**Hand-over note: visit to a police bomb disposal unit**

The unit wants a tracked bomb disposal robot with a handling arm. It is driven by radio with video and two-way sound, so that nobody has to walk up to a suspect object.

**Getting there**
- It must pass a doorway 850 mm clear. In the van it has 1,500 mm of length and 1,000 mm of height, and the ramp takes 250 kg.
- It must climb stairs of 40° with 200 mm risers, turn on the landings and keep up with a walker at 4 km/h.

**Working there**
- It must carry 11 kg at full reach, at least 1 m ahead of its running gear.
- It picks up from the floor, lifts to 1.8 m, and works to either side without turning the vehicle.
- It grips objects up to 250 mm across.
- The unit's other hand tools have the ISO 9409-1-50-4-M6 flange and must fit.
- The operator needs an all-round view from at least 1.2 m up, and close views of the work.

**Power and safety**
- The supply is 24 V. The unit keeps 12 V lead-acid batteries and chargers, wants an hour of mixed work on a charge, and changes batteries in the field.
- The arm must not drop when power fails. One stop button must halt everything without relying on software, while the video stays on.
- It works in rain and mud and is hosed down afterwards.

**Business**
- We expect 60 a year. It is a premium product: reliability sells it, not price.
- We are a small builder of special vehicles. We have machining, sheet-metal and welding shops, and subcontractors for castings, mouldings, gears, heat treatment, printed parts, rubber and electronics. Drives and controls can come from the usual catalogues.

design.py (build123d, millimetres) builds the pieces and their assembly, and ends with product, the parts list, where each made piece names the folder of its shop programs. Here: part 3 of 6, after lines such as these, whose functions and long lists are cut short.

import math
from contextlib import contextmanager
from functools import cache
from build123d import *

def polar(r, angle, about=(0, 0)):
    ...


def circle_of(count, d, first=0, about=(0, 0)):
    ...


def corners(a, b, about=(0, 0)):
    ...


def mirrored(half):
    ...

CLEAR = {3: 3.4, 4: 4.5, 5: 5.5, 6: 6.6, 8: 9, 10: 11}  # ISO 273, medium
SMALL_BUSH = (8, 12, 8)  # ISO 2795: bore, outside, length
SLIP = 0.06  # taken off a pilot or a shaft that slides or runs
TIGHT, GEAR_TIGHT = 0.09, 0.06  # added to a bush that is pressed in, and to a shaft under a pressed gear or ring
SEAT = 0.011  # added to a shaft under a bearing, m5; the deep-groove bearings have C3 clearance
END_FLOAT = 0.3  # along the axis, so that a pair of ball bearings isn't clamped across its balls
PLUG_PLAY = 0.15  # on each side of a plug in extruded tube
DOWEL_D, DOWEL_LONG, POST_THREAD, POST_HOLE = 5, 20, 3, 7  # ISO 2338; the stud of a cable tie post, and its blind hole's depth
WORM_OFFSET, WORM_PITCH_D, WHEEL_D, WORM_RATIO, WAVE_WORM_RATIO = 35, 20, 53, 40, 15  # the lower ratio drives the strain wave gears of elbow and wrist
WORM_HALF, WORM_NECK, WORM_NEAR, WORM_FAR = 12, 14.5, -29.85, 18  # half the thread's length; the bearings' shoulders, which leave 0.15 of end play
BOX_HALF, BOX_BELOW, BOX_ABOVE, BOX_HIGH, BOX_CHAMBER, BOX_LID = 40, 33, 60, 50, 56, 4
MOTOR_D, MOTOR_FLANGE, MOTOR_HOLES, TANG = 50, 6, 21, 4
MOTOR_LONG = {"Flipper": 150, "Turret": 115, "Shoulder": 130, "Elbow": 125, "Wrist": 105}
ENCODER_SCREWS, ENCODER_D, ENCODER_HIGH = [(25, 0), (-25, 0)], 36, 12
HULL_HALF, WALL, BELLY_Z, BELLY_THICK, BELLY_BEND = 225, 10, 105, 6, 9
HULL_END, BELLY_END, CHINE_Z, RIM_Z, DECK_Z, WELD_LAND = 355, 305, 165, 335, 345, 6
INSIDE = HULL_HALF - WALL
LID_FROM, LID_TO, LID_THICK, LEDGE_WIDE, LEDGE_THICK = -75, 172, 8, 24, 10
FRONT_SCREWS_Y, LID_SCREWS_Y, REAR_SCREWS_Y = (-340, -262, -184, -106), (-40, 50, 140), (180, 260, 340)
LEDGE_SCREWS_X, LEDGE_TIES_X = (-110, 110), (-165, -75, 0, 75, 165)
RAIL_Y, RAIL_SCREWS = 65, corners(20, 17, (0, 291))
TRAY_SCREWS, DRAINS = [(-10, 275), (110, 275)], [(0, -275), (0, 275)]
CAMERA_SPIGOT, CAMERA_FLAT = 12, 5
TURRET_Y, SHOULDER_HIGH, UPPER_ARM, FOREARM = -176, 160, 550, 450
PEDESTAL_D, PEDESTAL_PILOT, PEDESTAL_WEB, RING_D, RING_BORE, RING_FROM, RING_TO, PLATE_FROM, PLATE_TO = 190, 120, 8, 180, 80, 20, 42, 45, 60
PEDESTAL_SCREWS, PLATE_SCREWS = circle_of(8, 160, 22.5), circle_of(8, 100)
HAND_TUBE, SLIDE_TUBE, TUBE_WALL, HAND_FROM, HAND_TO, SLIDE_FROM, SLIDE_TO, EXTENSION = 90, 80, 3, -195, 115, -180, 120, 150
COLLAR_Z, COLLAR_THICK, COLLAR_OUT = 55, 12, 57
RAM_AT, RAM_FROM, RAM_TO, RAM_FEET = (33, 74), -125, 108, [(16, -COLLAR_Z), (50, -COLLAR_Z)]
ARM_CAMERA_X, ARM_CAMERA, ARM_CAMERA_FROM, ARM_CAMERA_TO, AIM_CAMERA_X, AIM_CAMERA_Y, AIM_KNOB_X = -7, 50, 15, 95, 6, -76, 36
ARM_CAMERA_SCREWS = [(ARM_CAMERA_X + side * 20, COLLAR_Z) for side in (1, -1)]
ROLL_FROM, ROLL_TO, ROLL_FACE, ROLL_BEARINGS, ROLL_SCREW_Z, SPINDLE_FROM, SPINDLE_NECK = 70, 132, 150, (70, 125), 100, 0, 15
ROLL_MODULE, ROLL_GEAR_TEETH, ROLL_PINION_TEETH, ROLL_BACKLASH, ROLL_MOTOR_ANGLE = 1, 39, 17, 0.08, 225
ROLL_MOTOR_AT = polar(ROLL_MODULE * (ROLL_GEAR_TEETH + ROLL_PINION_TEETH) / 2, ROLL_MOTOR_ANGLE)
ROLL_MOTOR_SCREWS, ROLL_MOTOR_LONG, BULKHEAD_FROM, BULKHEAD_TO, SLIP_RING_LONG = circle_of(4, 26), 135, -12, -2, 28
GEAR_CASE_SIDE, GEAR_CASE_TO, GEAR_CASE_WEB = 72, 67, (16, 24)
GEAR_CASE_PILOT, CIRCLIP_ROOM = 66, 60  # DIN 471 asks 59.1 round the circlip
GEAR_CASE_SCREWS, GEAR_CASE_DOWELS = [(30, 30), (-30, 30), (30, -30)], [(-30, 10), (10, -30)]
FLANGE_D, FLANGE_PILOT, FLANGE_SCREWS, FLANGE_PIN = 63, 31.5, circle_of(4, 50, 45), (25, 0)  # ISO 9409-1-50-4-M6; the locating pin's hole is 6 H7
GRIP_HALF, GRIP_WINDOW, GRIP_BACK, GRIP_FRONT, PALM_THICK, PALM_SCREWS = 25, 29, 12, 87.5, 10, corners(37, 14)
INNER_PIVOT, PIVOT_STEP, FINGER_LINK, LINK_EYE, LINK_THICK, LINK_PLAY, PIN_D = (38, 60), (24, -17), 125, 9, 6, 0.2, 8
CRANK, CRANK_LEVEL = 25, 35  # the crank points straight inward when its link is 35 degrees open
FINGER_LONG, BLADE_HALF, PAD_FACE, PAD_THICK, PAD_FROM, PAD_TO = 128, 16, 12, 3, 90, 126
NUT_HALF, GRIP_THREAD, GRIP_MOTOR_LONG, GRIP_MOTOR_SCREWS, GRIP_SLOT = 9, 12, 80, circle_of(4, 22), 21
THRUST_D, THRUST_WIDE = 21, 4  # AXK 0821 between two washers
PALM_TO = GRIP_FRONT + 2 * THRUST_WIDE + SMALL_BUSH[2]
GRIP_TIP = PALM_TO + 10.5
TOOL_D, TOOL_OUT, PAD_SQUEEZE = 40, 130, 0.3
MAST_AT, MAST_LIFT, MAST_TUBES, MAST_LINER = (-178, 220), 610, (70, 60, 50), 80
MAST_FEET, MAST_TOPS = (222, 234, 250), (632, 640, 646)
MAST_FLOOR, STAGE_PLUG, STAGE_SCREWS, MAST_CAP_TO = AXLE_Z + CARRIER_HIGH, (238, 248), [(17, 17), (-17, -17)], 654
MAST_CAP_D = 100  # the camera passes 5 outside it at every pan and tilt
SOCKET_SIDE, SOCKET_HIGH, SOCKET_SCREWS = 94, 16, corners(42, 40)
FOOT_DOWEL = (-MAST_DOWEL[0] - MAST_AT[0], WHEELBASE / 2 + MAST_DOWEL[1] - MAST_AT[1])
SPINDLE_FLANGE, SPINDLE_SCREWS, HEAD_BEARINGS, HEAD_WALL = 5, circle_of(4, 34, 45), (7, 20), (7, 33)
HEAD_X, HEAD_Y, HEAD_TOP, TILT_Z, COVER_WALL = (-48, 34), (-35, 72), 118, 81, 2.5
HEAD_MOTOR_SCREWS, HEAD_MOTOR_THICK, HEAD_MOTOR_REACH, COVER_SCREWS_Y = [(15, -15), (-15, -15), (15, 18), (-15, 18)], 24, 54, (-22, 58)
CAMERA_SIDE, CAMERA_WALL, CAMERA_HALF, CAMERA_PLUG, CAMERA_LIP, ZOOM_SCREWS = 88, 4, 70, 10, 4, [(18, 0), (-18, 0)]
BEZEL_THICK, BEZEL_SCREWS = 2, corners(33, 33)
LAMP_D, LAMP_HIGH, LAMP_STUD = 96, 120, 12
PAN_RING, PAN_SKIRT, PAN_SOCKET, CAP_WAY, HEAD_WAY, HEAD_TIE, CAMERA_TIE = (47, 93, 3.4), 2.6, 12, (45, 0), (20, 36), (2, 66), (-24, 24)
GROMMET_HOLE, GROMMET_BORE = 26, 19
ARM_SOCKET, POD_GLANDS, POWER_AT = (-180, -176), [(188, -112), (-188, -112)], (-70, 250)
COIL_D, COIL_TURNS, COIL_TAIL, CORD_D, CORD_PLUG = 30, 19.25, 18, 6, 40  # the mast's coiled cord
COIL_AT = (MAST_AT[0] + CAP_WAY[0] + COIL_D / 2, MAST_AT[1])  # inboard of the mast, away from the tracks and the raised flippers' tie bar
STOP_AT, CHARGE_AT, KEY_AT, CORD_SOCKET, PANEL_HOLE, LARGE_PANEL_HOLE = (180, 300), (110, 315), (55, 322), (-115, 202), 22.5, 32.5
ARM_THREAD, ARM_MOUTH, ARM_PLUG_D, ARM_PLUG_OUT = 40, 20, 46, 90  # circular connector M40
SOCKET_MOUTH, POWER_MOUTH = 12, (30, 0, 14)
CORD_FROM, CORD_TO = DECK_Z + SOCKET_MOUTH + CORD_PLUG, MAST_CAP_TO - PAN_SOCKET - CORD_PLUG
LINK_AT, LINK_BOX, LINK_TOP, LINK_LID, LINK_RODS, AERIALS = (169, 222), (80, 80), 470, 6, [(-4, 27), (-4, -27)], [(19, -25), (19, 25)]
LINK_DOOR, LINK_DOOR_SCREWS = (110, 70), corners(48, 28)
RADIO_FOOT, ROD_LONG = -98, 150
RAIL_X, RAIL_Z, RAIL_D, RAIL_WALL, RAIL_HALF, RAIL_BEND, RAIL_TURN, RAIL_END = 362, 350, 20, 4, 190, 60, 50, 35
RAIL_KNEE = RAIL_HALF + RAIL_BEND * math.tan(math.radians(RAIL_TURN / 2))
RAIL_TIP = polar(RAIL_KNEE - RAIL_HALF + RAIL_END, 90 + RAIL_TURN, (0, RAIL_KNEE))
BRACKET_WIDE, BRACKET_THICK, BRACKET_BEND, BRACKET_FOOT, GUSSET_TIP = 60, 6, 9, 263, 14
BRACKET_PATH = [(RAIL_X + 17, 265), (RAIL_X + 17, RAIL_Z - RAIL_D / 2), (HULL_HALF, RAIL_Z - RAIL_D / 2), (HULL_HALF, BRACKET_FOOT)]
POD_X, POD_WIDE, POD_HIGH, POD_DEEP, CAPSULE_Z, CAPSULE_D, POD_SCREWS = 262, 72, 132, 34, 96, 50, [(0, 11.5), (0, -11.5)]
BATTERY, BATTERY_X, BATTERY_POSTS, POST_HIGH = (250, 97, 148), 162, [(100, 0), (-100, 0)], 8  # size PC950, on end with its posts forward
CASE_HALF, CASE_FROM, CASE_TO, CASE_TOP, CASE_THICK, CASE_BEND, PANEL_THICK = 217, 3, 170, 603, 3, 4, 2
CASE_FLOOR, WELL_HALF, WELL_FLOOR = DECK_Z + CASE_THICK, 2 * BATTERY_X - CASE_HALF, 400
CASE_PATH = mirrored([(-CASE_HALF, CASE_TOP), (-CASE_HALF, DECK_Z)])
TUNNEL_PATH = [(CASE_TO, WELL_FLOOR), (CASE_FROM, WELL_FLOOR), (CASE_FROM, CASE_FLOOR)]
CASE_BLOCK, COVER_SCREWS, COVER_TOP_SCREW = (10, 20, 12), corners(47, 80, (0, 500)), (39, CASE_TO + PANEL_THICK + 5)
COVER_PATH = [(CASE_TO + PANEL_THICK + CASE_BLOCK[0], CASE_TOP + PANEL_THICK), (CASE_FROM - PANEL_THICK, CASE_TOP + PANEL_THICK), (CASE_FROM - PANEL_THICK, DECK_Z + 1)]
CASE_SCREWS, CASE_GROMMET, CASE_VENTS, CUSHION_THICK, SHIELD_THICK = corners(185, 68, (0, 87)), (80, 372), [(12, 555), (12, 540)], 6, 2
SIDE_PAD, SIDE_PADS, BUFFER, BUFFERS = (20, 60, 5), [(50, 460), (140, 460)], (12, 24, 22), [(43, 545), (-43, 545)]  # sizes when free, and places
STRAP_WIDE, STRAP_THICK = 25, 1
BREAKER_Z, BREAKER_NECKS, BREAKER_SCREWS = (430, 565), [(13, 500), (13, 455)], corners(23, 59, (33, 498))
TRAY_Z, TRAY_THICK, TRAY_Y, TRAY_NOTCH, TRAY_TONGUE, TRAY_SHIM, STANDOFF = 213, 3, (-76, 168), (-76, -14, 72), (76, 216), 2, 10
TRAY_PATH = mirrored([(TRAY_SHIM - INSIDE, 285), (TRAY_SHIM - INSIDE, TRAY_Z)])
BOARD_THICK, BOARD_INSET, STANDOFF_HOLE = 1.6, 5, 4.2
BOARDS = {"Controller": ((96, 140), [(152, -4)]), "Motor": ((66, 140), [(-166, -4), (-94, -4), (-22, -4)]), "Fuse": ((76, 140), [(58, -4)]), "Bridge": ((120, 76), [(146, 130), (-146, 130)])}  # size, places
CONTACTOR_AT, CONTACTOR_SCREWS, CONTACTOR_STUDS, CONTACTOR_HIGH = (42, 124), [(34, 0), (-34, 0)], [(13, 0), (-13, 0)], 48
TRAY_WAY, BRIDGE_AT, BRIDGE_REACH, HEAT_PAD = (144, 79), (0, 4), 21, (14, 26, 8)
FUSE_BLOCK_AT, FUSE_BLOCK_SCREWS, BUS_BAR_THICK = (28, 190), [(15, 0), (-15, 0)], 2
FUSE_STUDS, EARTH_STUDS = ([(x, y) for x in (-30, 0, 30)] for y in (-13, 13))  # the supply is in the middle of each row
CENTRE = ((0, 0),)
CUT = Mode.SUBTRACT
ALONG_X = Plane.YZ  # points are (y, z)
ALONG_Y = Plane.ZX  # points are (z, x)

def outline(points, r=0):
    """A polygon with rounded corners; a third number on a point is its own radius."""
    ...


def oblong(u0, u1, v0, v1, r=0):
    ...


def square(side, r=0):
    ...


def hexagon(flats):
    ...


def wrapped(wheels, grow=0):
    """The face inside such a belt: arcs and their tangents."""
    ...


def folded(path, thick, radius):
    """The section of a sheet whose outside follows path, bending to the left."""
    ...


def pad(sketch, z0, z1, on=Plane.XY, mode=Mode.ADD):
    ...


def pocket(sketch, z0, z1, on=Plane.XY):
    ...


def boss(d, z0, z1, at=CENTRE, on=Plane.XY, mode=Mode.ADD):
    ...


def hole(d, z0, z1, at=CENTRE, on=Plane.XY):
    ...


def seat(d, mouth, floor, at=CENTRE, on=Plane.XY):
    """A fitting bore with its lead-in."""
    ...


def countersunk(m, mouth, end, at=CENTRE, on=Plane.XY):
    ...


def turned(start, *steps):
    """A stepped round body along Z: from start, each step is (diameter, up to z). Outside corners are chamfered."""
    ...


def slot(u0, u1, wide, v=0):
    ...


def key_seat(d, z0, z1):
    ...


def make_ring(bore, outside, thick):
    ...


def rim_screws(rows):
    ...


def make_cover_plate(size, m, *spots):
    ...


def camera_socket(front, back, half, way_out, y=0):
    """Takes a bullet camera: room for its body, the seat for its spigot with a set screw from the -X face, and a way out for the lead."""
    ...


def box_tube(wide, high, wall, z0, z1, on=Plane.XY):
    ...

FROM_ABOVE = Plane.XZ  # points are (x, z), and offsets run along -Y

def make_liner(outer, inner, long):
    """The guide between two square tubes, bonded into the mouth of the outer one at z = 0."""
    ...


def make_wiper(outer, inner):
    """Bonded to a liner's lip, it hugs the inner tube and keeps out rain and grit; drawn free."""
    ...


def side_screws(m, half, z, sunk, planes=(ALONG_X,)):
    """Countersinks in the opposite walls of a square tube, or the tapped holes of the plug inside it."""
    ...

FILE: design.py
@cache
def make_roll_gear_case():
    """Piloted in the roll housing and dowelled to the bulkhead, it holds the gears' centre distance; its web carries the pinion's outer bush."""
    (near, far), top = GEAR_CASE_WEB, ROLL_FROM - END_FLOAT
    with BuildPart() as part:
        pad(square(GEAR_CASE_SIDE, 6), BULKHEAD_TO, GEAR_CASE_TO)
        boss(GEAR_CASE_PILOT - SLIP, GEAR_CASE_TO, top)
        pocket(wrapped([(0, 0, 23), (*ROLL_MOTOR_AT, 11)]), BULKHEAD_TO, near)
        hole(CIRCLIP_ROOM, far, top)
        pocket(Rot(0, 0, ROLL_MOTOR_ANGLE) * slot(0, 40, 22), far, top)
        hole(30, near, far)
        seat(SMALL_BUSH[1], near, far, [ROLL_MOTOR_AT])
        hole(7, BULKHEAD_TO, GEAR_CASE_TO / 2, GEAR_CASE_SCREWS)
        hole(CLEAR[5], GEAR_CASE_TO / 2, GEAR_CASE_TO, GEAR_CASE_SCREWS)
        hole(DOWEL_D, BULKHEAD_TO, BULKHEAD_TO + DOWEL_LONG / 2 + 1, GEAR_CASE_DOWELS)
    return part.part


@cache
def make_roll_bulkhead():
    with BuildPart() as part:
        pad(square(GEAR_CASE_SIDE, 6), BULKHEAD_FROM, BULKHEAD_TO)
        seat(22, BULKHEAD_FROM, BULKHEAD_TO)
        seat(16, BULKHEAD_FROM, BULKHEAD_TO - SMALL_BUSH[2], [ROLL_MOTOR_AT])
        hole(SMALL_BUSH[1], BULKHEAD_FROM, BULKHEAD_TO, [ROLL_MOTOR_AT])
        countersunk(3, BULKHEAD_TO, BULKHEAD_FROM, moved(ROLL_MOTOR_SCREWS, ROLL_MOTOR_AT))
        hole(CLEAR[5], BULKHEAD_FROM, BULKHEAD_TO, GEAR_CASE_SCREWS)
        hole(DOWEL_D, BULKHEAD_FROM, BULKHEAD_TO, GEAR_CASE_DOWELS)
    return part.part


@cache
def make_gearmotor(d, long, pilot, shaft, circle):
    with BuildPart() as part:
        turned(-long, (d - 2, -long * 0.45), (d, 0), (pilot - SLIP, 2))
        hole(shaft + 0.1, -15.5, 2)
        hole(3, 0, -8, circle_of(4, circle))
    return part.part


@cache
def make_roll_motor_shaft():
    start, end = SPINDLE_FROM - BULKHEAD_FROM, SPINDLE_NECK - BULKHEAD_FROM
    with BuildPart() as part:
        turned(-15, (8 - SLIP / 2, GEAR_CASE_WEB[1] - BULKHEAD_FROM))
        key_seat(8, start + 1, end - 2)
    return part.part


@cache
def make_grip_motor_shaft():
    with BuildPart() as part:
        turned(-15, (6, GRIP_SLOT + 3))
        for side in (1, -1):
            pocket(oblong(-5, 5, side * (TANG - SLIP / 2) / 2, side * 5), GRIP_BACK + 3, GRIP_SLOT + 3)
    return part.part


@cache
def make_slip_ring():
    with BuildPart() as part:
        turned(BULKHEAD_TO - SLIP_RING_LONG, (22 - SLIP, BULKHEAD_TO))
        hole(10.1, BULKHEAD_TO - 15.5, BULKHEAD_TO)
    return part.part


@cache
def make_slip_ring_rotor():
    with BuildPart() as part:
        turned(BULKHEAD_TO - 15, (10 - SLIP, SPINDLE_FROM + 10))
    return part.part


@cache
def make_ram():
    """The extension's screw actuator, with its motor lying across the rear end."""
    x, y = RAM_AT
    with BuildPart() as part:
        boss(26, RAM_FROM + 5, RAM_TO, [RAM_AT])
        boss(28, RAM_TO - 25, RAM_TO, [RAM_AT])
        pad(oblong(x - 16, x + 16, COLLAR_OUT, y + 38, 4), RAM_FROM, RAM_FROM + 38)
        boss(36, x - 66, x, [(y + 18, RAM_FROM + 19)], ALONG_X)
        pad(outline([(x + u, COLLAR_OUT + v) for u, v in mirrored([(23, 0), (23, 5), (8, 5), (8, 10)])]), -COLLAR_Z - 8, -COLLAR_Z + 8)
        hole(CLEAR[4], -COLLAR_OUT, -COLLAR_OUT - 5, RAM_FEET, FROM_ABOVE)
        hole(20.1, RAM_TO - 35 - EXTENSION, RAM_TO - 15, [RAM_AT])
        hole(14.1, 0, RAM_TO, [RAM_AT])
    return part.part


@cache
def make_ram_rod():
    with BuildPart() as part:
        boss(20, RAM_TO - 35 - EXTENSION, RAM_TO - 15 - EXTENSION, [RAM_AT])
        boss(14, RAM_TO - 15 - EXTENSION, SLIDE_TO, [RAM_AT])
        hole(6, SLIDE_TO, SLIDE_TO - 18, [RAM_AT])
    return part.part


@cache
def make_arm_camera_housing():
    half = ARM_CAMERA / 2
    with BuildPart() as part:
        pad(outline(mirrored([(half, -half, 1), (half, half, 1)])), ARM_CAMERA_FROM, ARM_CAMERA_TO)
        camera_socket(ARM_CAMERA_TO, ARM_CAMERA_FROM, half, 42)
        hole(CLEAR[4], -half, half, [(x - ARM_CAMERA_X, z) for x, z in ARM_CAMERA_SCREWS], FROM_ABOVE)
    return part.part


@cache
def make_camera_hood():
    with BuildPart() as part:
        pad(square(ARM_CAMERA, 3), ARM_CAMERA_TO, ARM_CAMERA_TO + 24)
        pocket(square(ARM_CAMERA - 5, 2), ARM_CAMERA_TO + 3, ARM_CAMERA_TO + 24)
        hole(28.5, ARM_CAMERA_TO, ARM_CAMERA_TO + 3)
    return part.part


@cache
def make_aim_camera_bracket():
    """Hangs under the front collar by one thumb screw, so that the camera comes off without tools."""
    with BuildPart() as part:
        pad(outline([(AIM_CAMERA_X - 16, -COLLAR_OUT), (AIM_CAMERA_X - 16, AIM_CAMERA_Y - 16, 12), (AIM_CAMERA_X + 15, AIM_CAMERA_Y - 16, 12), (AIM_CAMERA_X + 15, -COLLAR_OUT - 12, 2), (AIM_KNOB_X + 10, -COLLAR_OUT - 12, 2), (AIM_KNOB_X + 10, -COLLAR_OUT)]), -COLLAR_THICK / 2, COLLAR_THICK / 2)
        hole(CAMERA_SPIGOT + 0.1, -COLLAR_THICK, COLLAR_THICK, [(AIM_CAMERA_X, AIM_CAMERA_Y)])
        hole(5, AIM_CAMERA_X - 16, AIM_CAMERA_X, [(AIM_CAMERA_Y, COLLAR_THICK / 2 - 5)], ALONG_X)
        hole(CLEAR[6], COLLAR_OUT, COLLAR_OUT + 12, [(AIM_KNOB_X, 0)], FROM_ABOVE)
    return part.part


@cache
def make_thumb_screw():
    with BuildPart() as part:
        turned(-22, (6, 0), (14, 6), (26, 22))
        hole(5, 6, 22, circle_of(10, 28))
    return part.part


# ---------------------------------------------------------------- Gripper
def pivots():
    return INNER_PIVOT, (INNER_PIVOT[0] + PIVOT_STEP[0], INNER_PIVOT[1] + PIVOT_STEP[1])


@cache
def make_gripper_body():
    x, z = pivots()[1]
    with BuildPart() as part:
        pad(outline(mirrored([(34, 0, 4), (x + 11, z - 8, 10), (x + 11, z + 6, 10), (45, 72, 10), (45, GRIP_FRONT, 1), (GRIP_WINDOW, GRIP_FRONT, 0), (GRIP_WINDOW, GRIP_BACK, 6)])), -GRIP_HALF, GRIP_HALF, FROM_ABOVE)
        boss(FLANGE_PILOT - SLIP, -4, 0)
        hole(14, -4, -1)
        hole(9, -4, GRIP_BACK)
        hole(CLEAR[6], 0, GRIP_BACK, FLANGE_SCREWS)
        hole(CLEAR[3], -4, GRIP_BACK, GRIP_MOTOR_SCREWS)
        hole(5, GRIP_FRONT, GRIP_FRONT - 14, PALM_SCREWS)
        hole(PIN_D, -GRIP_HALF, GRIP_HALF, mirrored(pivots()), FROM_ABOVE)
    return part.part


@cache
def make_palm():
    with BuildPart() as part:
        pad(oblong(-45, 45, -GRIP_HALF, GRIP_HALF, 3), GRIP_FRONT, GRIP_FRONT + PALM_THICK)
        boss(32, GRIP_FRONT, PALM_TO)
        seat(THRUST_D + 0.25, GRIP_FRONT, GRIP_FRONT + THRUST_WIDE)
        seat(THRUST_D + 0.25, PALM_TO, PALM_TO - THRUST_WIDE)
        hole(SMALL_BUSH[1], GRIP_FRONT, PALM_TO)
        hole(CLEAR[5], GRIP_FRONT, GRIP_FRONT + PALM_THICK, PALM_SCREWS)
    return part.part


@cache
def make_gripper_screw():
    """A thrust bearing on each side of the palm holds it both ways; the motor's tang floats in its slot."""
    with BuildPart() as part:
        turned(GRIP_BACK + 1, (15, 27), (9.5, 31), (GRIP_THREAD, GRIP_FRONT), (8 - SLIP / 2, PALM_TO - 3), (8, GRIP_TIP))
        pocket(oblong(-8, 8, -TANG / 2, TANG / 2), GRIP_BACK, GRIP_SLOT)
    return part.part


@cache
def make_gripper_nut():
    near, far, wide = INNER_PIVOT[0] - CRANK, INNER_PIVOT[0] - CRANK * math.cos(math.radians(49)), PIN_D + 0.08
    with BuildPart() as part:
        pad(oblong(0.05 - GRIP_WINDOW, GRIP_WINDOW - 0.05, LINK_PLAY - GRIP_HALF, GRIP_HALF - LINK_PLAY), -NUT_HALF, NUT_HALF)
        hole(GRIP_THREAD, -NUT_HALF, NUT_HALF)
        for turn in (0, 180):
            pocket(Rot(0, 0, turn) * slot(near - 4.2, far + 4.2, wide), -GRIP_HALF, GRIP_HALF, FROM_ABOVE)
    return part.part


@cache
def make_outer_link():
    with BuildPart() as part:
        pad(Rot(0, 0, 90) * slot(-LINK_EYE, FINGER_LINK + LINK_EYE, 2 * LINK_EYE), 0, LINK_THICK)
        hole(PIN_D, 0, LINK_THICK, [(0, 0), (0, FINGER_LINK)])
    return part.part


@cache
def make_crank_link():
    with BuildPart() as part:
        pad(Rot(0, 0, 90) * slot(-LINK_EYE, FINGER_LINK + LINK_EYE, 2 * LINK_EYE), 0, LINK_THICK)
        pad(wrapped([(0, 0, LINK_EYE + 1), (0, 12, LINK_EYE - 1), (*polar(CRANK, 180 + CRANK_LEVEL), LINK_EYE)]), 0, LINK_THICK)
        hole(PIN_D, 0, LINK_THICK, [(0, 0), (0, FINGER_LINK), polar(CRANK, 180 + CRANK_LEVEL)])
    return part.part


@cache
def make_link_pin():
    end = GRIP_HALF + LINK_PLAY + LINK_THICK
    with BuildPart() as part:
        turned(-end - 2, (12, -end), (PIN_D - 0.04, end), (6, end + 0.8), (PIN_D - 0.04, end + 3))
    return part.part


@cache
def make_finger():
    face, (x, z) = PAD_THICK - PAD_FACE, PIVOT_STEP
    with BuildPart() as part:
        pad(outline([(face, -6, 8), (x + 3, z - 14, 9), (x + 14, z + 3, 9), (face + 15, 14, 10), (face + 13, 28, 10), (face + 27, 55, 12), (face + 11, 86, 10), (face + 7, FINGER_LONG, 3), (face, FINGER_LONG, 0), (face, 83, 3), (face + 15, 55, 10), (face, 27, 3)]), -GRIP_HALF, GRIP_HALF)
        for side in (1, -1):
            pocket(oblong(-30, 50, 14, FINGER_LONG + 5), side * BLADE_HALF, side * GRIP_HALF)
        hole(PIN_D, -GRIP_HALF, GRIP_HALF, [(0, 0), PIVOT_STEP])
    return part.part


@cache
def make_finger_pad():
    with BuildPart() as part:
        pad(oblong(PAD_FROM, PAD_TO, -BLADE_HALF, BLADE_HALF, 2), 0, PAD_THICK)
    return part.part


@cache
def make_practice_tool():
    r = TOOL_D / 2
    with BuildPart() as part:
        revolve(Plane.XZ * outline([(0, -260), (11, -260), (13, -238), (26, -205), (26, -72), (40, -52), (40, -38), (25, -36), (25, -26), (r, -24), (r, 90), (r - 5, 96), (0, 96)]), Axis.Z)
    return part.part


# ---------------------------------------------------------------- Mast and head
@cache
def make_mast_tube(stage):
    side, foot, top = MAST_TUBES[stage], MAST_FEET[stage], MAST_TOPS[stage]
    with BuildPart() as part:
        box_tube(side, side, TUBE_WALL, foot, top)
        side_screws(4, side / 2, (foot + 7, sum(STAGE_PLUG) / 2, top - 8)[stage], True, [FROM_ABOVE])
    return part.part


def make_mast_outer_tube():
    return make_mast_tube(0)


def make_mast_middle_tube():
    return make_mast_tube(1)


def make_mast_inner_tube():
    return make_mast_tube(2)


def make_mast_lower_liner():
    return make_liner(*MAST_TUBES[:2], MAST_LINER)


def make_mast_upper_liner():
    return make_liner(*MAST_TUBES[1:], MAST_LINER)


def make_mast_lower_wiper():
    return make_wiper(*MAST_TUBES[:2])


def make_mast_upper_wiper():
    return make_wiper(*MAST_TUBES[1:])


def lift_sleeve(d, foot, top, piston, rod, head):
    """One stage of the telescopic screw. It rides on the stage inside it, whose head ends its stroke."""
    boss(d, foot, top)
    hole(rod + 0.1, foot, head)
    hole(piston + 0.1, head - 20 - MAST_LIFT / 2, head)


@cache
def make_lift_screw():
    half, foot = MAST_TUBES[0] / 2, MAST_FEET[0]
    with BuildPart() as part:
        pad(oblong(-half, half + 42, -half, half, 8), MAST_FLOOR, foot)
        pad(square(2 * (half - TUBE_WALL - PLUG_PLAY), 2), foot, foot + 11)
        boss(36, foot, foot + 75, [(half + 22, 0)])
        boss(10, foot, 590)
        boss(14, 590, 610)
        seat(DOWEL_D + 0.1, MAST_FLOOR, MAST_FLOOR + DOWEL_LONG / 2 + 1, [FOOT_DOWEL])
        side_screws(4, half - TUBE_WALL - PLUG_PLAY, foot + 7, False, [FROM_ABOVE])
    return part.part


@cache
def make_lift_screw_middle():
    with BuildPart() as part:
        pad(square(46, 4), MAST_FEET[1], STAGE_PLUG[0])
        boss(22, 598, 618)
        lift_sleeve(18, MAST_FEET[1], 618, 14, 10, 610)
        hole(4, MAST_FEET[1], STAGE_PLUG[0], STAGE_SCREWS)
    return part.part


@cache
def make_lift_screw_top():
    top = MAST_TOPS[2] - 14
    with BuildPart() as part:
        lift_sleeve(26, 260, top, 22, 18, 618)
        hole(6, top, top - 12)
    return part.part


@cache
def make_mast_plug():
    half = MAST_TUBES[1] / 2 - TUBE_WALL - PLUG_PLAY
    with BuildPart() as part:
        pad(square(2 * half, 2), *STAGE_PLUG)
        hole(27, *STAGE_PLUG)
        countersunk(4, *STAGE_PLUG[::-1], STAGE_SCREWS)
        side_screws(4, half, sum(STAGE_PLUG) / 2, False, [FROM_ABOVE])
    return part.part


@cache
def make_mast_cap():
    half, top = MAST_TUBES[2] / 2 - TUBE_WALL - PLUG_PLAY, MAST_TOPS[2]
    with BuildPart() as part:
        pad(square(2 * half, 2), top - 14, top)
        boss(MAST_CAP_D, top, MAST_CAP_TO)
        countersunk(6, MAST_CAP_TO, top - 14)
        hole(4, MAST_CAP_TO, MAST_CAP_TO - 11, SPINDLE_SCREWS)
        pocket(slot(CAP_WAY[0] - 8, MAST_CAP_D, 16), top, MAST_CAP_TO)
        side_screws(4, half, top - 8, False, [FROM_ABOVE])
    return part.part


@cache
def make_mast_cord():
    """Set with its turns closed, it is pulled out by 55 with the mast down and so never hangs slack; at full lift it spans 43 % of its cable."""
    r, long, foot = COIL_D / 2, CORD_TO - CORD_FROM, Vector(CORD_SOCKET) - Vector(COIL_AT)
    with BuildPart() as part:
        with BuildLine() as path:
            coil = Helix((long - 2 * COIL_TAIL) / COIL_TURNS, long - 2 * COIL_TAIL, r, (0, 0, COIL_TAIL))
            Spline(foot, coil @ 0, tangents=[(0, 0, 1), coil % 0])
            Spline(coil @ 1, (-r, 0, long), tangents=[coil % 1, (0, 0, 1)])
        with BuildSketch(Pos(foot)):
            Circle(CORD_D / 2)
        sweep(path=path.wire())
    return part.part


@cache
def make_cord_plug():
    """IEC 61076-2-101, M12; Z runs from the socket's mouth."""
    with BuildPart() as part:
        turned(-6, (15, 6), (13.5, CORD_PLUG - 12), (9, CORD_PLUG))
        hole(12, -6, 0)
    return part.part

@cache
def make_pan_ring():
    """Its socket hangs through the notch in the mast's cap."""
    with BuildPart() as part:
        add(make_ring(*PAN_RING))
        boss(12, -PAN_SOCKET, 0.5, [CAP_WAY])
    return part.part


@cache
def make_pan_ring_rotor():
    """Its skirt comes down over the stator, and has a lip seal inside."""
    bore, outside, thick = PAN_RING
    with BuildPart() as part:
        turned(-PAN_SKIRT, (outside + 3, thick))
        hole(outside + 0.2, -PAN_SKIRT, 0)
        hole(bore, 0, thick)
    return part.part


@cache
def make_mast_socket():
    with BuildPart() as part:
        pad(square(SOCKET_SIDE, 6), 0, SOCKET_HIGH)
        pocket(square(MAST_TUBES[0] + 2 * PLUG_PLAY, 2), 0, SOCKET_HIGH)
        hole(CLEAR[5], 0, SOCKET_HIGH, SOCKET_SCREWS)
        hole(6, 0, SOCKET_SIDE, [(SOCKET_HIGH / 2, 24), (SOCKET_HIGH / 2, -24)], ALONG_Y)
    return part.part


@cache
def make_head_spindle():
    clip = HEAD_BEARINGS[1] + 5
    with BuildPart() as part:
        turned(0, (46, SPINDLE_FLANGE), (17.5, HEAD_BEARINGS[0]), (15 + SEAT, clip), (14.3, clip + 1.1), (15, clip + 6))
        countersunk(4, SPINDLE_FLANGE, 0, SPINDLE_SCREWS)
        pocket(oblong(-8, 8, -TANG / 2, TANG / 2), clip - 1, clip + 6)
    return part.part


def head_axes():
    """The frames of the pan and the tilt spindle, in the head."""
    return Pos(), frame((HEAD_X[0] - HEAD_WALL[0], 0, TILT_Z), -Z, X)


@cache
def make_head_frame():
    (x0, x1), (y0, y1), (outer, inner) = HEAD_X, HEAD_Y, HEAD_WALL
    wall = x0 + inner - outer
    with BuildPart() as part:
        pad(outline([(x0, outer), (x1, outer), (x1, inner), (wall, inner), (wall, HEAD_TOP), (x0, HEAD_TOP)]), -y1, -y0, FROM_ABOVE)
        for at in head_axes():
            seat(24, outer, HEAD_BEARINGS[0] + 5, on=Plane(at))
            hole(24, inner, HEAD_BEARINGS[1], on=Plane(at))
            hole(21, outer, inner, on=Plane(at))
            hole(3, inner, inner - 9, HEAD_MOTOR_SCREWS, Plane(at))
        hole(14, outer, inner, [HEAD_WAY])
        hole(POST_THREAD, inner, inner - POST_HOLE, [HEAD_TIE])
        hole(3, x1, x1 - 9, [(y, 20) for y in COVER_SCREWS_Y], ALONG_X)
    return part.part


@cache
def make_head_cover():
    (x0, x1), (y0, y1), out = HEAD_X, HEAD_Y, COVER_WALL + 0.3
    with BuildPart() as part:
        pad(oblong(x0, x1 + COVER_WALL, y0 - out, y1 + out), HEAD_WALL[0], HEAD_TOP + COVER_WALL)
        fillet([edge for edge in part.edges() if edge.center().X > x0 + 1 and edge.center().Z > HEAD_WALL[0] + 1], 4)
        pocket(oblong(x0 - 1, x1, y0 - 0.3, y1 + 0.3), 0, HEAD_TOP)
        pocket(Pos(0, 43) * slot(x0 - 10, 4, 12), -y1, -y1 - out, FROM_ABOVE)
        hole(CLEAR[3], x1, x1 + out, [(y, 20) for y in COVER_SCREWS_Y], ALONG_X)
    return part.part


@cache
def make_head_motor():
    face, back = HEAD_WALL[1], HEAD_WALL[1] + HEAD_MOTOR_THICK
    with BuildPart() as part:
        pad(oblong(-20, 20, -20, 23, 4), face, back)
        boss(23, 20, HEAD_MOTOR_REACH, [((face + back) / 2, 0)], ALONG_Y)
        boss(24 - SLIP, face - 1, face)
        hole(8.1, face - 1, face + 15.5)
        hole(CLEAR[3], face, back, HEAD_MOTOR_SCREWS)
    return part.part


@cache
def make_head_motor_shaft():
    face = HEAD_WALL[1]
    with BuildPart() as part:
        boss(8, face - 8.5, face + 15)
        for side in (1, -1):
            pocket(oblong(-5, 5, side * (TANG - SLIP / 2) / 2, side * 5), face - 9, face - 1.5)
    return part.part


@cache
def make_camera_tube():
    """Z is the line of sight, Y is up."""
    half = CAMERA_SIDE / 2
    with BuildPart() as part:
        box_tube(CAMERA_SIDE, CAMERA_SIDE, CAMERA_WALL, -CAMERA_HALF, CAMERA_HALF)
        hole(4, 0, half, SPINDLE_SCREWS, ALONG_X)
        hole(8, 0, half, on=ALONG_Y)
        for end in (1, -1):
            side_screws(3, half, end * (CAMERA_HALF - CAMERA_PLUG / 2), True, [FROM_ABOVE])
    return part.part


def camera_end():
    half = CAMERA_SIDE / 2 - CAMERA_WALL - PLUG_PLAY
    pad(square(2 * half, 2), CAMERA_HALF - CAMERA_PLUG, CAMERA_HALF)
    pad(square(CAMERA_SIDE, CAMERA_WALL), CAMERA_HALF, CAMERA_HALF + CAMERA_LIP)
    side_screws(3, half, CAMERA_HALF - CAMERA_PLUG / 2, False, [FROM_ABOVE])


@cache
def make_camera_front():
    with BuildPart() as part:
        camera_end()
        hole(40, 0, CAMERA_HALF + CAMERA_LIP)
        hole(3, CAMERA_HALF + CAMERA_LIP, CAMERA_HALF + CAMERA_LIP - 9, BEZEL_SCREWS)
    return part.part


@cache
def make_camera_bezel():
    with BuildPart() as part:
        pad(square(CAMERA_SIDE, CAMERA_WALL), 0, BEZEL_THICK)
        hole(50.6, 0, BEZEL_THICK)
        hole(CLEAR[3], 0, BEZEL_THICK, BEZEL_SCREWS)
    return part.part


@cache
def make_window_ring():
    face = CAMERA_HALF + CAMERA_LIP
    with BuildPart() as part:
        turned(face - 10, (40 + TIGHT, face), (50, face + 5))
        hole(30, face - 10, face + 5)
        hole(34.4, face + 2, face + 5)
    return part.part


@cache
def make_camera_back():
    with BuildPart() as part:
        camera_end()
        hole(CLEAR[3], 0, CAMERA_HALF + CAMERA_LIP, ZOOM_SCREWS)
        hole(12.5, 0, CAMERA_HALF + CAMERA_LIP)
        hole(POST_THREAD, CAMERA_HALF + CAMERA_LIP, CAMERA_HALF + CAMERA_LIP - POST_HOLE, [CAMERA_TIE])
    return part.part


@cache
def make_zoom_camera():
    back = CAMERA_PLUG - CAMERA_HALF
    with BuildPart() as part:
        pad(oblong(-25, 25, -30, 30, 3), back, 30)
        boss(44, 30, -back - 1)
        boss(12, back - 20, back)
        hole(3, back, back + 9, ZOOM_SCREWS)
    return part.part


@cache
def make_spotlight():
    r, foot = LAMP_D / 2, CAMERA_SIDE / 2 - LAMP_HIGH
    with BuildPart() as part:
        revolve(Plane.XZ * outline([(0, -40), (r - 18, -40, 10), (r - 3, -10, 20), (r - 3, 22), (r, 22), (r, 34, 2), (r - 8, 34), (r - 8, 28), (r - 11, 28), (14, 2), (0, 2)]), Axis.Z)
        boss(18, foot, 10 - r, on=ALONG_Y)
        boss(8, foot - LAMP_STUD, foot, on=ALONG_Y)
    return part.part


@cache
def make_spotlight_lens():
    r = LAMP_D / 2 - 8
    with BuildPart() as part:
        revolve(Plane.XZ * outline([(0, 28), (r, 28), (r, 32), (r / 2, 37, 60), (0, 37)]), Axis.Z)
    return part.part


# ---------------------------------------------------------------- Decks
def moved(points, by):
    return [(by[0] + u, by[1] + v) for u, v in points]


def ledge_screws(y):
    return [(x, y) for x in LEDGE_SCREWS_X]


def lid_screws():
    return rim_screws(LID_SCREWS_Y) + ledge_screws(LID_FROM + LEDGE_WIDE / 4)


@cache
def make_front_deck():
    with BuildPart() as part:
        pad(oblong(-HULL_HALF, HULL_HALF, -HULL_END, LID_FROM, 2), RIM_Z, DECK_Z)
        hole(PEDESTAL_PILOT + 0.3, RIM_Z, DECK_Z, [(0, TURRET_Y)])
        hole(8, RIM_Z, DECK_Z, moved(PEDESTAL_SCREWS, (0, TURRET_Y)))
        hole(CLEAR[5], RIM_Z, DECK_Z, rim_screws(FRONT_SCREWS_Y) + ledge_screws(LID_FROM - LEDGE_WIDE / 4))
        hole(PANEL_HOLE, RIM_Z, DECK_Z, POD_GLANDS)
        hole(ARM_THREAD + 0.5, RIM_Z, DECK_Z, [ARM_SOCKET])
    return part.part


@cache
def make_rear_deck():
    with BuildPart() as part:
        pad(oblong(-HULL_HALF, HULL_HALF, LID_TO, HULL_END, 2), RIM_Z, DECK_Z)
        pocket(Pos(*MAST_AT) * square(MAST_TUBES[0] + 1, 3), RIM_Z, DECK_Z)
        hole(6, RIM_Z, DECK_Z, moved(LINK_RODS, LINK_AT))
        hole(CLEAR[5], RIM_Z, DECK_Z, rim_screws(REAR_SCREWS_Y) + ledge_screws(LID_TO + LEDGE_WIDE / 4))
        hole(GROMMET_HOLE, RIM_Z, DECK_Z, [LINK_AT])
        hole(PANEL_HOLE, RIM_Z, DECK_Z, [STOP_AT, CHARGE_AT, KEY_AT, CORD_SOCKET])
        hole(LARGE_PANEL_HOLE, RIM_Z, DECK_Z, [POWER_AT])
        hole(5, RIM_Z, DECK_Z, moved(SOCKET_SCREWS[::3], MAST_AT))
    return part.part


@cache
def make_ledge():
    with BuildPart() as part:
        pad(oblong(0.5 - INSIDE, INSIDE - 0.5, -LEDGE_WIDE / 2, LEDGE_WIDE / 2), -LEDGE_THICK, 0)
        hole(5, -LEDGE_THICK, 0, ledge_screws(LEDGE_WIDE / 4) + ledge_screws(-LEDGE_WIDE / 4))
        hole(POST_THREAD, -LEDGE_THICK, POST_HOLE - LEDGE_THICK, [(x, 0) for x in LEDGE_TIES_X])
    return part.part


@cache
def make_deck_lid():
    with BuildPart() as part:
        pad(oblong(-HULL_HALF, HULL_HALF, LID_FROM + 0.5, LID_TO - 0.5, 2), DECK_Z - LID_THICK, DECK_Z)
        hole(CLEAR[5], RIM_Z, DECK_Z, lid_screws())
        hole(4, RIM_Z, DECK_Z, CASE_SCREWS)
    return part.part


@cache
def make_lid_gasket():
    """Closed-cell sponge, 3 thick, drawn free; the lid squeezes it to 2, down to the stop rings in its holes."""
    low, high = RIM_Z - 0.5, RIM_Z + 2.5
    with BuildPart() as part:
        pad(oblong(-HULL_HALF, HULL_HALF, LID_FROM + 0.5, LID_TO - 0.5, 2), low, high)
        pocket(oblong(1 - INSIDE, INSIDE - 1, LID_FROM + LEDGE_WIDE / 2, LID_TO - LEDGE_WIDE / 2, 3), low, high)
        hole(7, low, high, lid_screws())
    return part.part


@cache
def make_grommet(panel):
    with BuildPart() as part:
        turned(-panel - 2, (GROMMET_HOLE + 2, -panel), (GROMMET_HOLE, 0), (GROMMET_HOLE + 5, 3))
        seat(GROMMET_BORE, 3, -panel - 2)
    return part.part


@cache
def make_stop_button():
    with BuildPart() as part:
        turned(-40, (19, -20), (22, 0), (30, 8), (18, 16), (40, 28))
        fillet(part.edges().filter_by(GeomType.CIRCLE).sort_by(Axis.Z)[-1], 1)
    return part.part


@cache
def make_charge_socket():
    with BuildPart() as part:
        turned(-30, (19, -20), (22, 0), (30, 4), (26, 18))
    return part.part


@cache
def make_key_switch():
    with BuildPart() as part:
        turned(-35, (19, -20), (22, 0), (30, 5), (20, 9))
        pocket(oblong(-4, 4, -1, 1), 3, 9)
    return part.part


@cache
def make_panel_nut(m=22, flats=27):
    with BuildPart() as part:
        pad(hexagon(flats), 0, 5)
        hole(m, 0, 5)
    return part.part


# ---------------------------------------------------------------- Link box, rails and pods
def door_plane():
    return Plane((0, LINK_BOX[1] / 2, (DECK_Z + LINK_TOP) / 2), ALONG_Y.x_dir, ALONG_Y.z_dir)


@cache
def make_link_box():
    with BuildPart() as part:
        box_tube(*LINK_BOX, TUBE_WALL, DECK_Z, LINK_TOP)
        hole(3, 0, -TUBE_WALL, LINK_DOOR_SCREWS, door_plane())
        hole(20, 0, -TUBE_WALL, [(0, AERIALS[0][0])], door_plane())  # to the radio's channel switch
    return part.part


def make_link_box_door():
    return make_cover_plate(LINK_DOOR, 3, *LINK_DOOR_SCREWS)


@cache
def make_link_box_lid():
    a, b = (side / 2 for side in LINK_BOX)
    with BuildPart() as part:
        pad(oblong(-a, a, -b, b, TUBE_WALL), 0, LINK_LID)
        pad(oblong(3.2 - a, a - 3.2, 3.2 - b, b - 3.2, 2), -3, 0)
        hole(CLEAR[6], -3, LINK_LID, LINK_RODS)
        hole(12.5, -3, LINK_LID, AERIALS)
    return part.part


@cache
def make_radio():
    with BuildPart() as part:
        pad(Pos(AERIALS[0][0], 0) * oblong(-17, 17, -33, 33, 4), RADIO_FOOT, -3)
        boss(12, -3, LINK_LID + 10, AERIALS)
    return part.part


@cache
def make_aerial(long):
    with BuildPart() as part:
        revolve(Plane.XZ * outline([(0, 0), (10, 0), (10, 26), (6, 32), (5, 70), (2, 76), (2, long, 1.5), (0, long)]), Axis.Z)
        hole(12, 0, 12)
    return part.part


@cache
def make_tether_whip():
    """Holds a control cable, where one is used, clear of the tracks."""
    with BuildPart() as part:
        turned(-8, (5, 0), (10, 14), (6, 210))
    return part.part


@cache
def make_tie_rod():
    with BuildPart() as part:
        boss(6, -ROD_LONG, 0)
    return part.part


@cache
def make_rail():
    """Lies along Y, with both ends turned in toward -X."""
    knee, (x, y) = RAIL_KNEE, RAIL_TIP
    with BuildPart() as part:
        with BuildLine() as path:
            FilletPolyline((x, -y), (0, -knee), (0, knee), (x, y), radius=RAIL_BEND)
        with BuildSketch(Plane((x, -y), z_dir=(-x, y - knee))):
            Circle(RAIL_D / 2)
            Circle(RAIL_D / 2 - RAIL_WALL, mode=CUT)
        sweep(path=path.line)
    return part.part


@cache
def make_plug(d, long, bore=0):
    with BuildPart() as part:
        turned(-long, (d + 0.1, 0), (20, 2))
        if bore:
            seat(bore, 2, -long)
    return part.part


@cache
def make_rail_bracket():
    with BuildPart() as part:
        pad(folded(BRACKET_PATH, BRACKET_THICK, BRACKET_BEND), -BRACKET_WIDE / 2, BRACKET_WIDE / 2, Plane.XZ)
        hole(CLEAR[6], HULL_HALF, HULL_HALF + BRACKET_THICK, RAIL_SCREWS, ALONG_X)
        hole(CLEAR[5], RAIL_Z - RAIL_D, RAIL_Z, moved(POD_SCREWS, (POD_X, 0)))
    return part.part


@cache
def make_rail_gusset():
    """Lies in the robot's X and Z, and makes a T of its bracket: 1000 N on the rail over it give 21 MPa at the hull"""
    (lip, top), (hull, _) = BRACKET_PATH[1:3]
    x0, x1, z, c = hull + BRACKET_THICK, lip - BRACKET_THICK, top - BRACKET_THICK, BRACKET_BEND
    with BuildPart() as part:
        pad(outline([(x0, BRACKET_FOOT), (x0 + c, BRACKET_FOOT), (x1 - c, z - GUSSET_TIP), (x1 - c, z), (x0 + c, z), (x0, z - c)]), -BRACKET_THICK / 2, BRACKET_THICK / 2)
    return part.part


@cache
def make_side_pod():
    """Houses the speaker or the microphone behind a ring of holes; Y is up and Z forward."""
    half = POD_DEEP / 2
    with BuildPart() as part:
        pad(outline(mirrored([(20, 0, 1), (20, 30, 12), (POD_WIDE / 2, 72, 8), (POD_WIDE / 2, POD_HIGH, 4)])), -half, half)
        seat(CAPSULE_D + 0.2, -half, half - 3, [(0, CAPSULE_Z)])
        hole(3.5, 0, half, [(0, CAPSULE_Z), *circle_of(8, 26, about=(0, CAPSULE_Z))])
        hole(5, 0, -16, POD_SCREWS, Plane.XZ)
        hole(5, -POD_HIGH, 12 - POD_HIGH, [(-28, 0)], Plane.XZ)
    return part.part


@cache
def make_capsule():
    with BuildPart() as part:
        turned(-POD_DEEP / 2, (CAPSULE_D, POD_DEEP / 2 - 3))
        hole(42, POD_DEEP / 2 - 6, POD_DEEP / 2)
    return part.part


# ---------------------------------------------------------------- Battery box
def cover_relief():
    """Takes the top front corner off a wall, where the cover is bent."""
    pocket(outline([(CASE_FROM, CASE_TOP), (CASE_FROM, CASE_TOP - 3), (CASE_FROM + 3, CASE_TOP)]), -CASE_HALF, CASE_HALF, ALONG_X)


@cache
def make_battery_tray():
    with BuildPart() as part:
        pad(folded(CASE_PATH, CASE_THICK, CASE_BEND), -CASE_TO, -CASE_FROM, Plane.XZ)
        cover_relief()
        countersunk(4, CASE_FLOOR, DECK_Z, CASE_SCREWS)
        hole(12.5, -CASE_HALF, 0, BREAKER_NECKS, ALONG_X)
        hole(3, -CASE_HALF, 0, BREAKER_SCREWS, ALONG_X)
    return part.part


@cache
def make_battery_wall():
    """Lies in the robot's Y and Z; the cables pass under its front edge."""
    roof, back = WELL_FLOOR - CASE_THICK, CASE_FROM + 42
    with BuildPart() as part:
        pad(outline([(back, CASE_FLOOR), (CASE_TO, CASE_FLOOR), (CASE_TO, CASE_TOP), (CASE_FROM + 3, CASE_TOP), (CASE_FROM, CASE_TOP - 3), (CASE_FROM, roof, 2), (back, roof, 8)]), 0, CASE_THICK)
        hole(6.5, 0, CASE_THICK, CASE_VENTS)
    return part.part


@cache
def make_battery_tunnel():
    with BuildPart() as part:
        pad(folded(TUNNEL_PATH, CASE_THICK, CASE_BEND), -WELL_HALF, WELL_HALF, ALONG_X)
    return part.part


@cache
def make_battery_rear_panel():
    with BuildPart() as part:
        pad(outline(mirrored([(CASE_HALF, DECK_Z, CASE_THICK + CASE_BEND), (CASE_HALF, CASE_TOP), (WELL_HALF, CASE_TOP), (WELL_HALF, WELL_FLOOR, 3)])), 0, PANEL_THICK)
        hole(GROMMET_HOLE, 0, PANEL_THICK, [CASE_GROMMET])
    return part.part


@cache
def make_battery_block():
    """Takes a screw of the cover, and stands 7 clear of the battery."""
    wide, deep, long = CASE_BLOCK
    with BuildPart() as part:
        pad(oblong(-wide / 2, wide / 2, -deep / 2, deep / 2), 0, long)
        hole(4, 0, long)
    return part.part


@cache
def make_battery_cover():
    half = CASE_HALF - BATTERY_X
    with BuildPart() as part:
        pad(folded(COVER_PATH, PANEL_THICK, PANEL_THICK), -half, half, ALONG_X)
        hole(CLEAR[4], 0, -CASE_FROM, COVER_SCREWS, Plane.XZ)
        hole(CLEAR[4], CASE_TOP, CASE_TOP + PANEL_THICK, [COVER_TOP_SCREW])
    return part.part


@cache
def make_battery_cushion():
    """Closed-cell sponge, drawn free; the cover squeezes it from 6 to 4."""
    with BuildPart() as part:
        pad(oblong(-45, 45, STRAP_WIDE / 2 + 4, BATTERY[2] / 2 - 8, 5), 0, CUSHION_THICK)
    return part.part


@cache
def make_battery_pad():
    """Closed-cell sponge with a slick skin, drawn free. It takes up the 3.5 beside the battery, whose round edge leads in, and the 1 that welding may add or take."""
    wide, high, thick = SIDE_PAD
    with BuildPart() as part:
        pad(oblong(-wide / 2, wide / 2, -high / 2, high / 2, 5), 0, thick)
    return part.part


@cache
def make_battery_buffer():
    """On the cover, it presses the battery against the rear panel; drawn free, 3 longer than its room."""
    thick, high, long = BUFFER
    with BuildPart() as part:
        pad(outline(mirrored([(high / 2, 0), (high / 4, long, 2)])), -thick / 2, thick / 2)
    return part.part


@cache
def make_battery_strap():
    """Runs under the battery and lifts it out of its tower; the handle lies folded on top."""
    a, b, middle = (side / 2 for side in BATTERY)
    z0, z1, t = middle - STRAP_WIDE / 2, middle + STRAP_WIDE / 2, STRAP_THICK
    with BuildPart() as part:
        pad(oblong(-a - t, a + t, -b - t, b + t, 6 + t), z0, z1)
        pad(oblong(a, a + 3.5 * t, 6 - b, b - 6, 1.5 * t), z0, z1)
        pocket(oblong(-a, a, -b, b, 6), z0, z1)
        pocket(oblong(a + t, a + 2.5 * t, 6 + t - b, b - 6 - t, t / 2), z0, z1)
    return part.part


@cache
def make_terminal_shield():
    with BuildPart() as part:
        pad(oblong(-36, 36, CASE_FLOOR + 5, CASE_TOP - 10, 5), 0, SHIELD_THICK)
    return part.part


@cache
def make_battery():
    long, wide, high = BATTERY
    with BuildPart() as part:
        pad(oblong(-long / 2, long / 2, -wide / 2, wide / 2, 6), 0, high)
        boss(16, high, high + POST_HIGH, BATTERY_POSTS)
        hole(6, high + POST_HIGH, high - 6, BATTERY_POSTS)
    return part.part


@cache
def make_main_breaker():
    with BuildPart() as part:
        pad(oblong(CASE_FROM, CASE_FROM + 60, *BREAKER_Z, 6), -CASE_HALF - 42, -CASE_HALF, ALONG_X)
        boss(12, -CASE_HALF, 5 - CASE_HALF, BREAKER_NECKS, ALONG_X)
        hole(CLEAR[3], -CASE_HALF, -CASE_HALF - 17, BREAKER_SCREWS, ALONG_X)
        hole(6.5, -CASE_HALF - 17, -CASE_HALF - 42, BREAKER_SCREWS, ALONG_X)
    return part.part


@cache
def make_breaker_knob():
    with BuildPart() as part:
        turned(0, (26, 8))
        pad(slot(-28, 13, 8), 8, 18)
    return part.part


# ---------------------------------------------------------------- Electronics
def board_holes(kind):
    (wide, deep), _ = BOARDS[kind]
    a = wide / 2 - BOARD_INSET
    return corners(a, deep / 2 - BOARD_INSET) + ([(a, 0), (-a, 0)] if deep > 100 else [])


def standoffs():
    return [spot for kind, (_, middles) in BOARDS.items() for middle in middles for spot in moved(board_holes(kind), middle)]


@cache
def make_board_tray():
    x0, x1, y = TRAY_NOTCH
    with BuildPart() as part:
        pad(folded(TRAY_PATH, TRAY_THICK, TRAY_THICK + 1), -TRAY_Y[1], -TRAY_Y[0], Plane.XZ)
        pocket(oblong(x0, x1, y, TRAY_Y[1] + 10, 5), TRAY_Z, RIM_Z)
        pad(outline([(x1, y + 10), (TRAY_TONGUE[0], y + 10), (*TRAY_TONGUE, 5), (x1, TRAY_TONGUE[1], 5)]), TRAY_Z, TRAY_Z + TRAY_THICK)
        hole(CLEAR[5], -INSIDE, INSIDE, TRAY_SCREWS, ALONG_X)
        hole(STANDOFF_HOLE, TRAY_Z, RIM_Z, standoffs())
        hole(5, TRAY_Z, RIM_Z, moved(CONTACTOR_SCREWS, CONTACTOR_AT))
        hole(CLEAR[5], TRAY_Z, RIM_Z, moved(FUSE_BLOCK_SCREWS, FUSE_BLOCK_AT))
        hole(GROMMET_HOLE, TRAY_Z, RIM_Z, [TRAY_WAY])
    return part.part


@cache
def make_board(kind):
    (wide, deep), _ = BOARDS[kind]
    with BuildPart() as part:
        pad(oblong(-wide / 2, wide / 2, -deep / 2, deep / 2), 0, BOARD_THICK)
        hole(3.2, 0, BOARD_THICK, board_holes(kind))
    return part.part


def make_controller_board():
    return make_board("Controller")


def make_motor_board():
    return make_board("Motor")


def make_fuse_board():
    return make_board("Fuse")


def make_bridge_board():
    return make_board("Bridge")


@cache
def make_heat_pad():
    """Leads a half bridge's heat, 7 W on stairs, into the tray; drawn free, and squeezed by 1 under its board."""
    wide, deep, high = HEAT_PAD
    with BuildPart() as part:
        pad(oblong(-wide / 2, wide / 2, -deep / 2, deep / 2), 0, high)
    return part.part


@cache
def make_contactor():
    with BuildPart() as part:
        pad(slot(-41, 41, 16), 0, 4)
        turned(0, (54, CONTACTOR_HIGH - 4))
        boss(16, 0, CONTACTOR_HIGH, CONTACTOR_STUDS)
        hole(6, CONTACTOR_HIGH, CONTACTOR_HIGH - 14, CONTACTOR_STUDS)
        hole(CLEAR[5], 0, 4, CONTACTOR_SCREWS)
    return part.part


@cache
def make_fuse_block():
    with BuildPart() as part:
        pad(oblong(-42, 42, -23, 23, 4), 0, CONTACTOR_HIGH - 6)
        boss(14, 0, CONTACTOR_HIGH, FUSE_STUDS + EARTH_STUDS)
        hole(6, CONTACTOR_HIGH, CONTACTOR_HIGH - 14, FUSE_STUDS + EARTH_STUDS)
        hole(CLEAR[5], 0, CONTACTOR_HIGH, FUSE_BLOCK_SCREWS)
    return part.part


@cache
def make_bus_bar():
    """32 mm2 of copper from the contactor to the track fuses."""
    studs = [moved(CONTACTOR_STUDS, CONTACTOR_AT)[0], moved(FUSE_STUDS, FUSE_BLOCK_AT)[1]]
    with BuildPart() as part:
        pad(wrapped([(*stud, 8) for stud in studs]), 0, BUS_BAR_THICK)
        hole(CLEAR[6], 0, BUS_BAR_THICK, studs)
    return part.part


# ---------------------------------------------------------------- Wiring hardware
@cache
def make_gland(bore):
    with BuildPart() as part:
        turned(-20, (22, 0), (21, 18))
        pad(hexagon(26), 0, 5)
        hole(bore, -20, 18)
        hole(16, -20, 6)
    return part.part


@cache
def make_power_socket():
    """Lies on the deck with its mouth toward +X."""
    with BuildPart() as part:
        turned(-18, (32, 0))
        pad(oblong(-40, POWER_MOUTH[0], -28, 28, 4), 0, 2 * POWER_MOUTH[2])
    return part.part


@cache
def make_arm_socket():
    with BuildPart() as part:
        turned(-18, (ARM_THREAD, 0), (52, 3), (ARM_THREAD, ARM_MOUTH))
    return part.part


@cache
def make_arm_plug():
    end = ARM_MOUTH + ARM_PLUG_OUT
    with BuildPart() as part:
        turned(4, (ARM_PLUG_D, 36), (ARM_THREAD, end - 22), (26, end))
        pad(hexagon(32), end - 20, end - 6)
        hole(ARM_THREAD, 4, ARM_MOUTH)
        hole(4, 4, 36, circle_of(12, ARM_PLUG_D + 2))
    return part.part


# ---------------------------------------------------------------- Assembly: each copy's place, body and step
places, bodies, joins, joints, couples, loops, stops, springs, drives, harnesses = {}, {"hull": []}, [], [], [], [], [], [], [], []
benches = [[]]  # the steps of the whole robot, and of the groups being built aside
FLIP = Rot(180, 0, 0)
X, Y, Z = Vector(1, 0, 0), Vector(0, 1, 0), Vector(0, 0, 1)


def up(z):
    return Pos(0, 0, z)


def frame(origin, x, z):
    return Plane(origin, x_dir=x, z_dir=z).location


def listed(vector):
    return [round(v, 5) for v in vector]


def point(at, *p):
    return listed((at * Pos(*(p or (0, 0, 0)))).position)


def way(at, direction=Z):
    return (at * Pos(direction)).position - at.position


def step(names, *moves, **words):
    """One step of the order; moves lead from the place outward."""
    if len(moves) == 1:
        words |= {"from": listed(moves[0].normalized()), "travel": round(moves[0].length)}
    elif moves:
        words["path"] = [listed(move) for move in moves]
    benches[-1].append({"put": list(names), **words})


def place(piece, body, at):
    places.setdefault(piece, []).append(at)
    name = f"{piece}-{len(places[piece])}"
    bodies.setdefault(body, []).append(name)
    return name


def put(piece, body, at, *moves, **held):
    """Places a copy in a step of its own; held names its joins, as press="Shaft-1"."""
    name = place(piece, body, at)
    step([name], *moves)
    joins.extend([name, other, how] for how, other in held.items())
    return name


def put_unit(at, parts, *moves):
    """The parts of one bought unit, as (piece, body), in one step."""
    names = [place(piece, body, at) for piece, body in parts]
    step(names, *moves)
    return names


def put_all(piece, body, spots, *moves, **held):
    """Several copies in one step."""
    names = [place(piece, body, at) for at in spots]
    step(names, *moves)
    joins.extend([name, other, how] for name in names for how, other in held.items())
    return names


def screws(kind, m, length, body, at, points=CENTRE, *moves):
    """Every screw but those of the electric terminals goes in with medium-strength thread locker, which isn't listed as a join"""
    return put_all(f"{kind} screw M{m}x{length}", body, [at * Pos(u, v) for u, v in points], way(at) * (length + 2), *moves)


def bearing(number, at, housing, shaft, *moves):
    """housing and shaft are the bodies that carry the outer and the inner ring."""
    return put_unit(at, [(f"Bearing {number} outer", housing), (f"Bearing {number} inner", shaft)], *moves)


def seated(bearings, housing, shaft):
    for outer, inner in bearings:
        joins.extend([[outer, housing, "press"], [inner, shaft, "press"]])


@contextmanager
def group(name, *moves, **words):
    benches.append([])
    yield
    steps = benches.pop()
    benches[-1].append({"group": name, "steps": steps})
    step(["@" + name], *moves, **words)


def joint(name, on, moves, at, span=None, kind="hinge", axis=Z, **words):
    joints.append({"name": name, "type": kind, "on": on, "moves": moves, "at": point(at), "axis": listed(way(at, axis)), **({"range": list(span)} if span else {}), **words})


def couple(follows, drive, between, **words):
    couples.append({"follows": follows, "drive": drive, "between": between, **words})


def drive(name, by, rated, peak, speed, **words):
    drives.append({"joint": name, "by": by, "rated": rated, "peak": peak, "speed": speed, **words})


leads = {}  # each electric unit's copy, and the frame whose Z is the way its wires leave


def worm_axis(at):
    return at * frame((0, WORM_OFFSET, BOX_HIGH / 2), -Y, X)


def fit_far_bearing(name, body, at):
    along = worm_axis(at)
    return bearing("6901", along * up(WORM_FAR), body, name + " worm", way(along) * -70)


def fit_worm(name, body, at, motor, housing, far, wheel, piece, ratio):
    """Closes the worm's bore with the second sealed bearing and the motor. The joint faces get sealant, and the chamber is half filled with synthetic gear grease."""
    along, spins = worm_axis(at), name + " worm"
    worm = put(piece, spins, along, way(along) * -70)
    near = bearing("6901", along * up(WORM_NEAR - 6), body, spins, way(along) * -20)
    seated([far, near], housing, worm)
    unit = put_unit(along * up(-BOX_HALF), [(f"{motor} motor", body), (f"{motor} motor shaft", spins)], way(along) * -20)
    screws("Cap", 4, 14, body, along * up(-BOX_HALF - MOTOR_FLANGE) * FLIP, corners(MOTOR_HOLES, MOTOR_HOLES), *[way(along) * -MOTOR_LONG[motor]] * (motor == "Elbow"))
    put("Grease plug", body, at * frame((0, BOX_ABOVE, BOX_HIGH / 2), X, Y), way(at, Y) * 20)
    leads[name + " motor"] = unit[0], along * up(-BOX_HALF - MOTOR_LONG[motor]) * FLIP
    joint(name + " wheel", body, name + " wheel", at)
    joint(spins, body, spins, along)
    couple(spins, name + " wheel", [worm, wheel], ratio=ratio, unit=True)
    return unit


def fit_encoder(name, body, at, shaft, shaft_body):
    put("Encoder magnet", shaft_body, at * up(-2), way(at) * 20, glue=shaft)
    leads[name + " encoder"] = put("Encoder", body, at, way(at) * 20), at * frame((0, ENCODER_D / 2, 8), X, Y)
    screws("Cap", 3, 8, body, at * up(3), ENCODER_SCREWS)
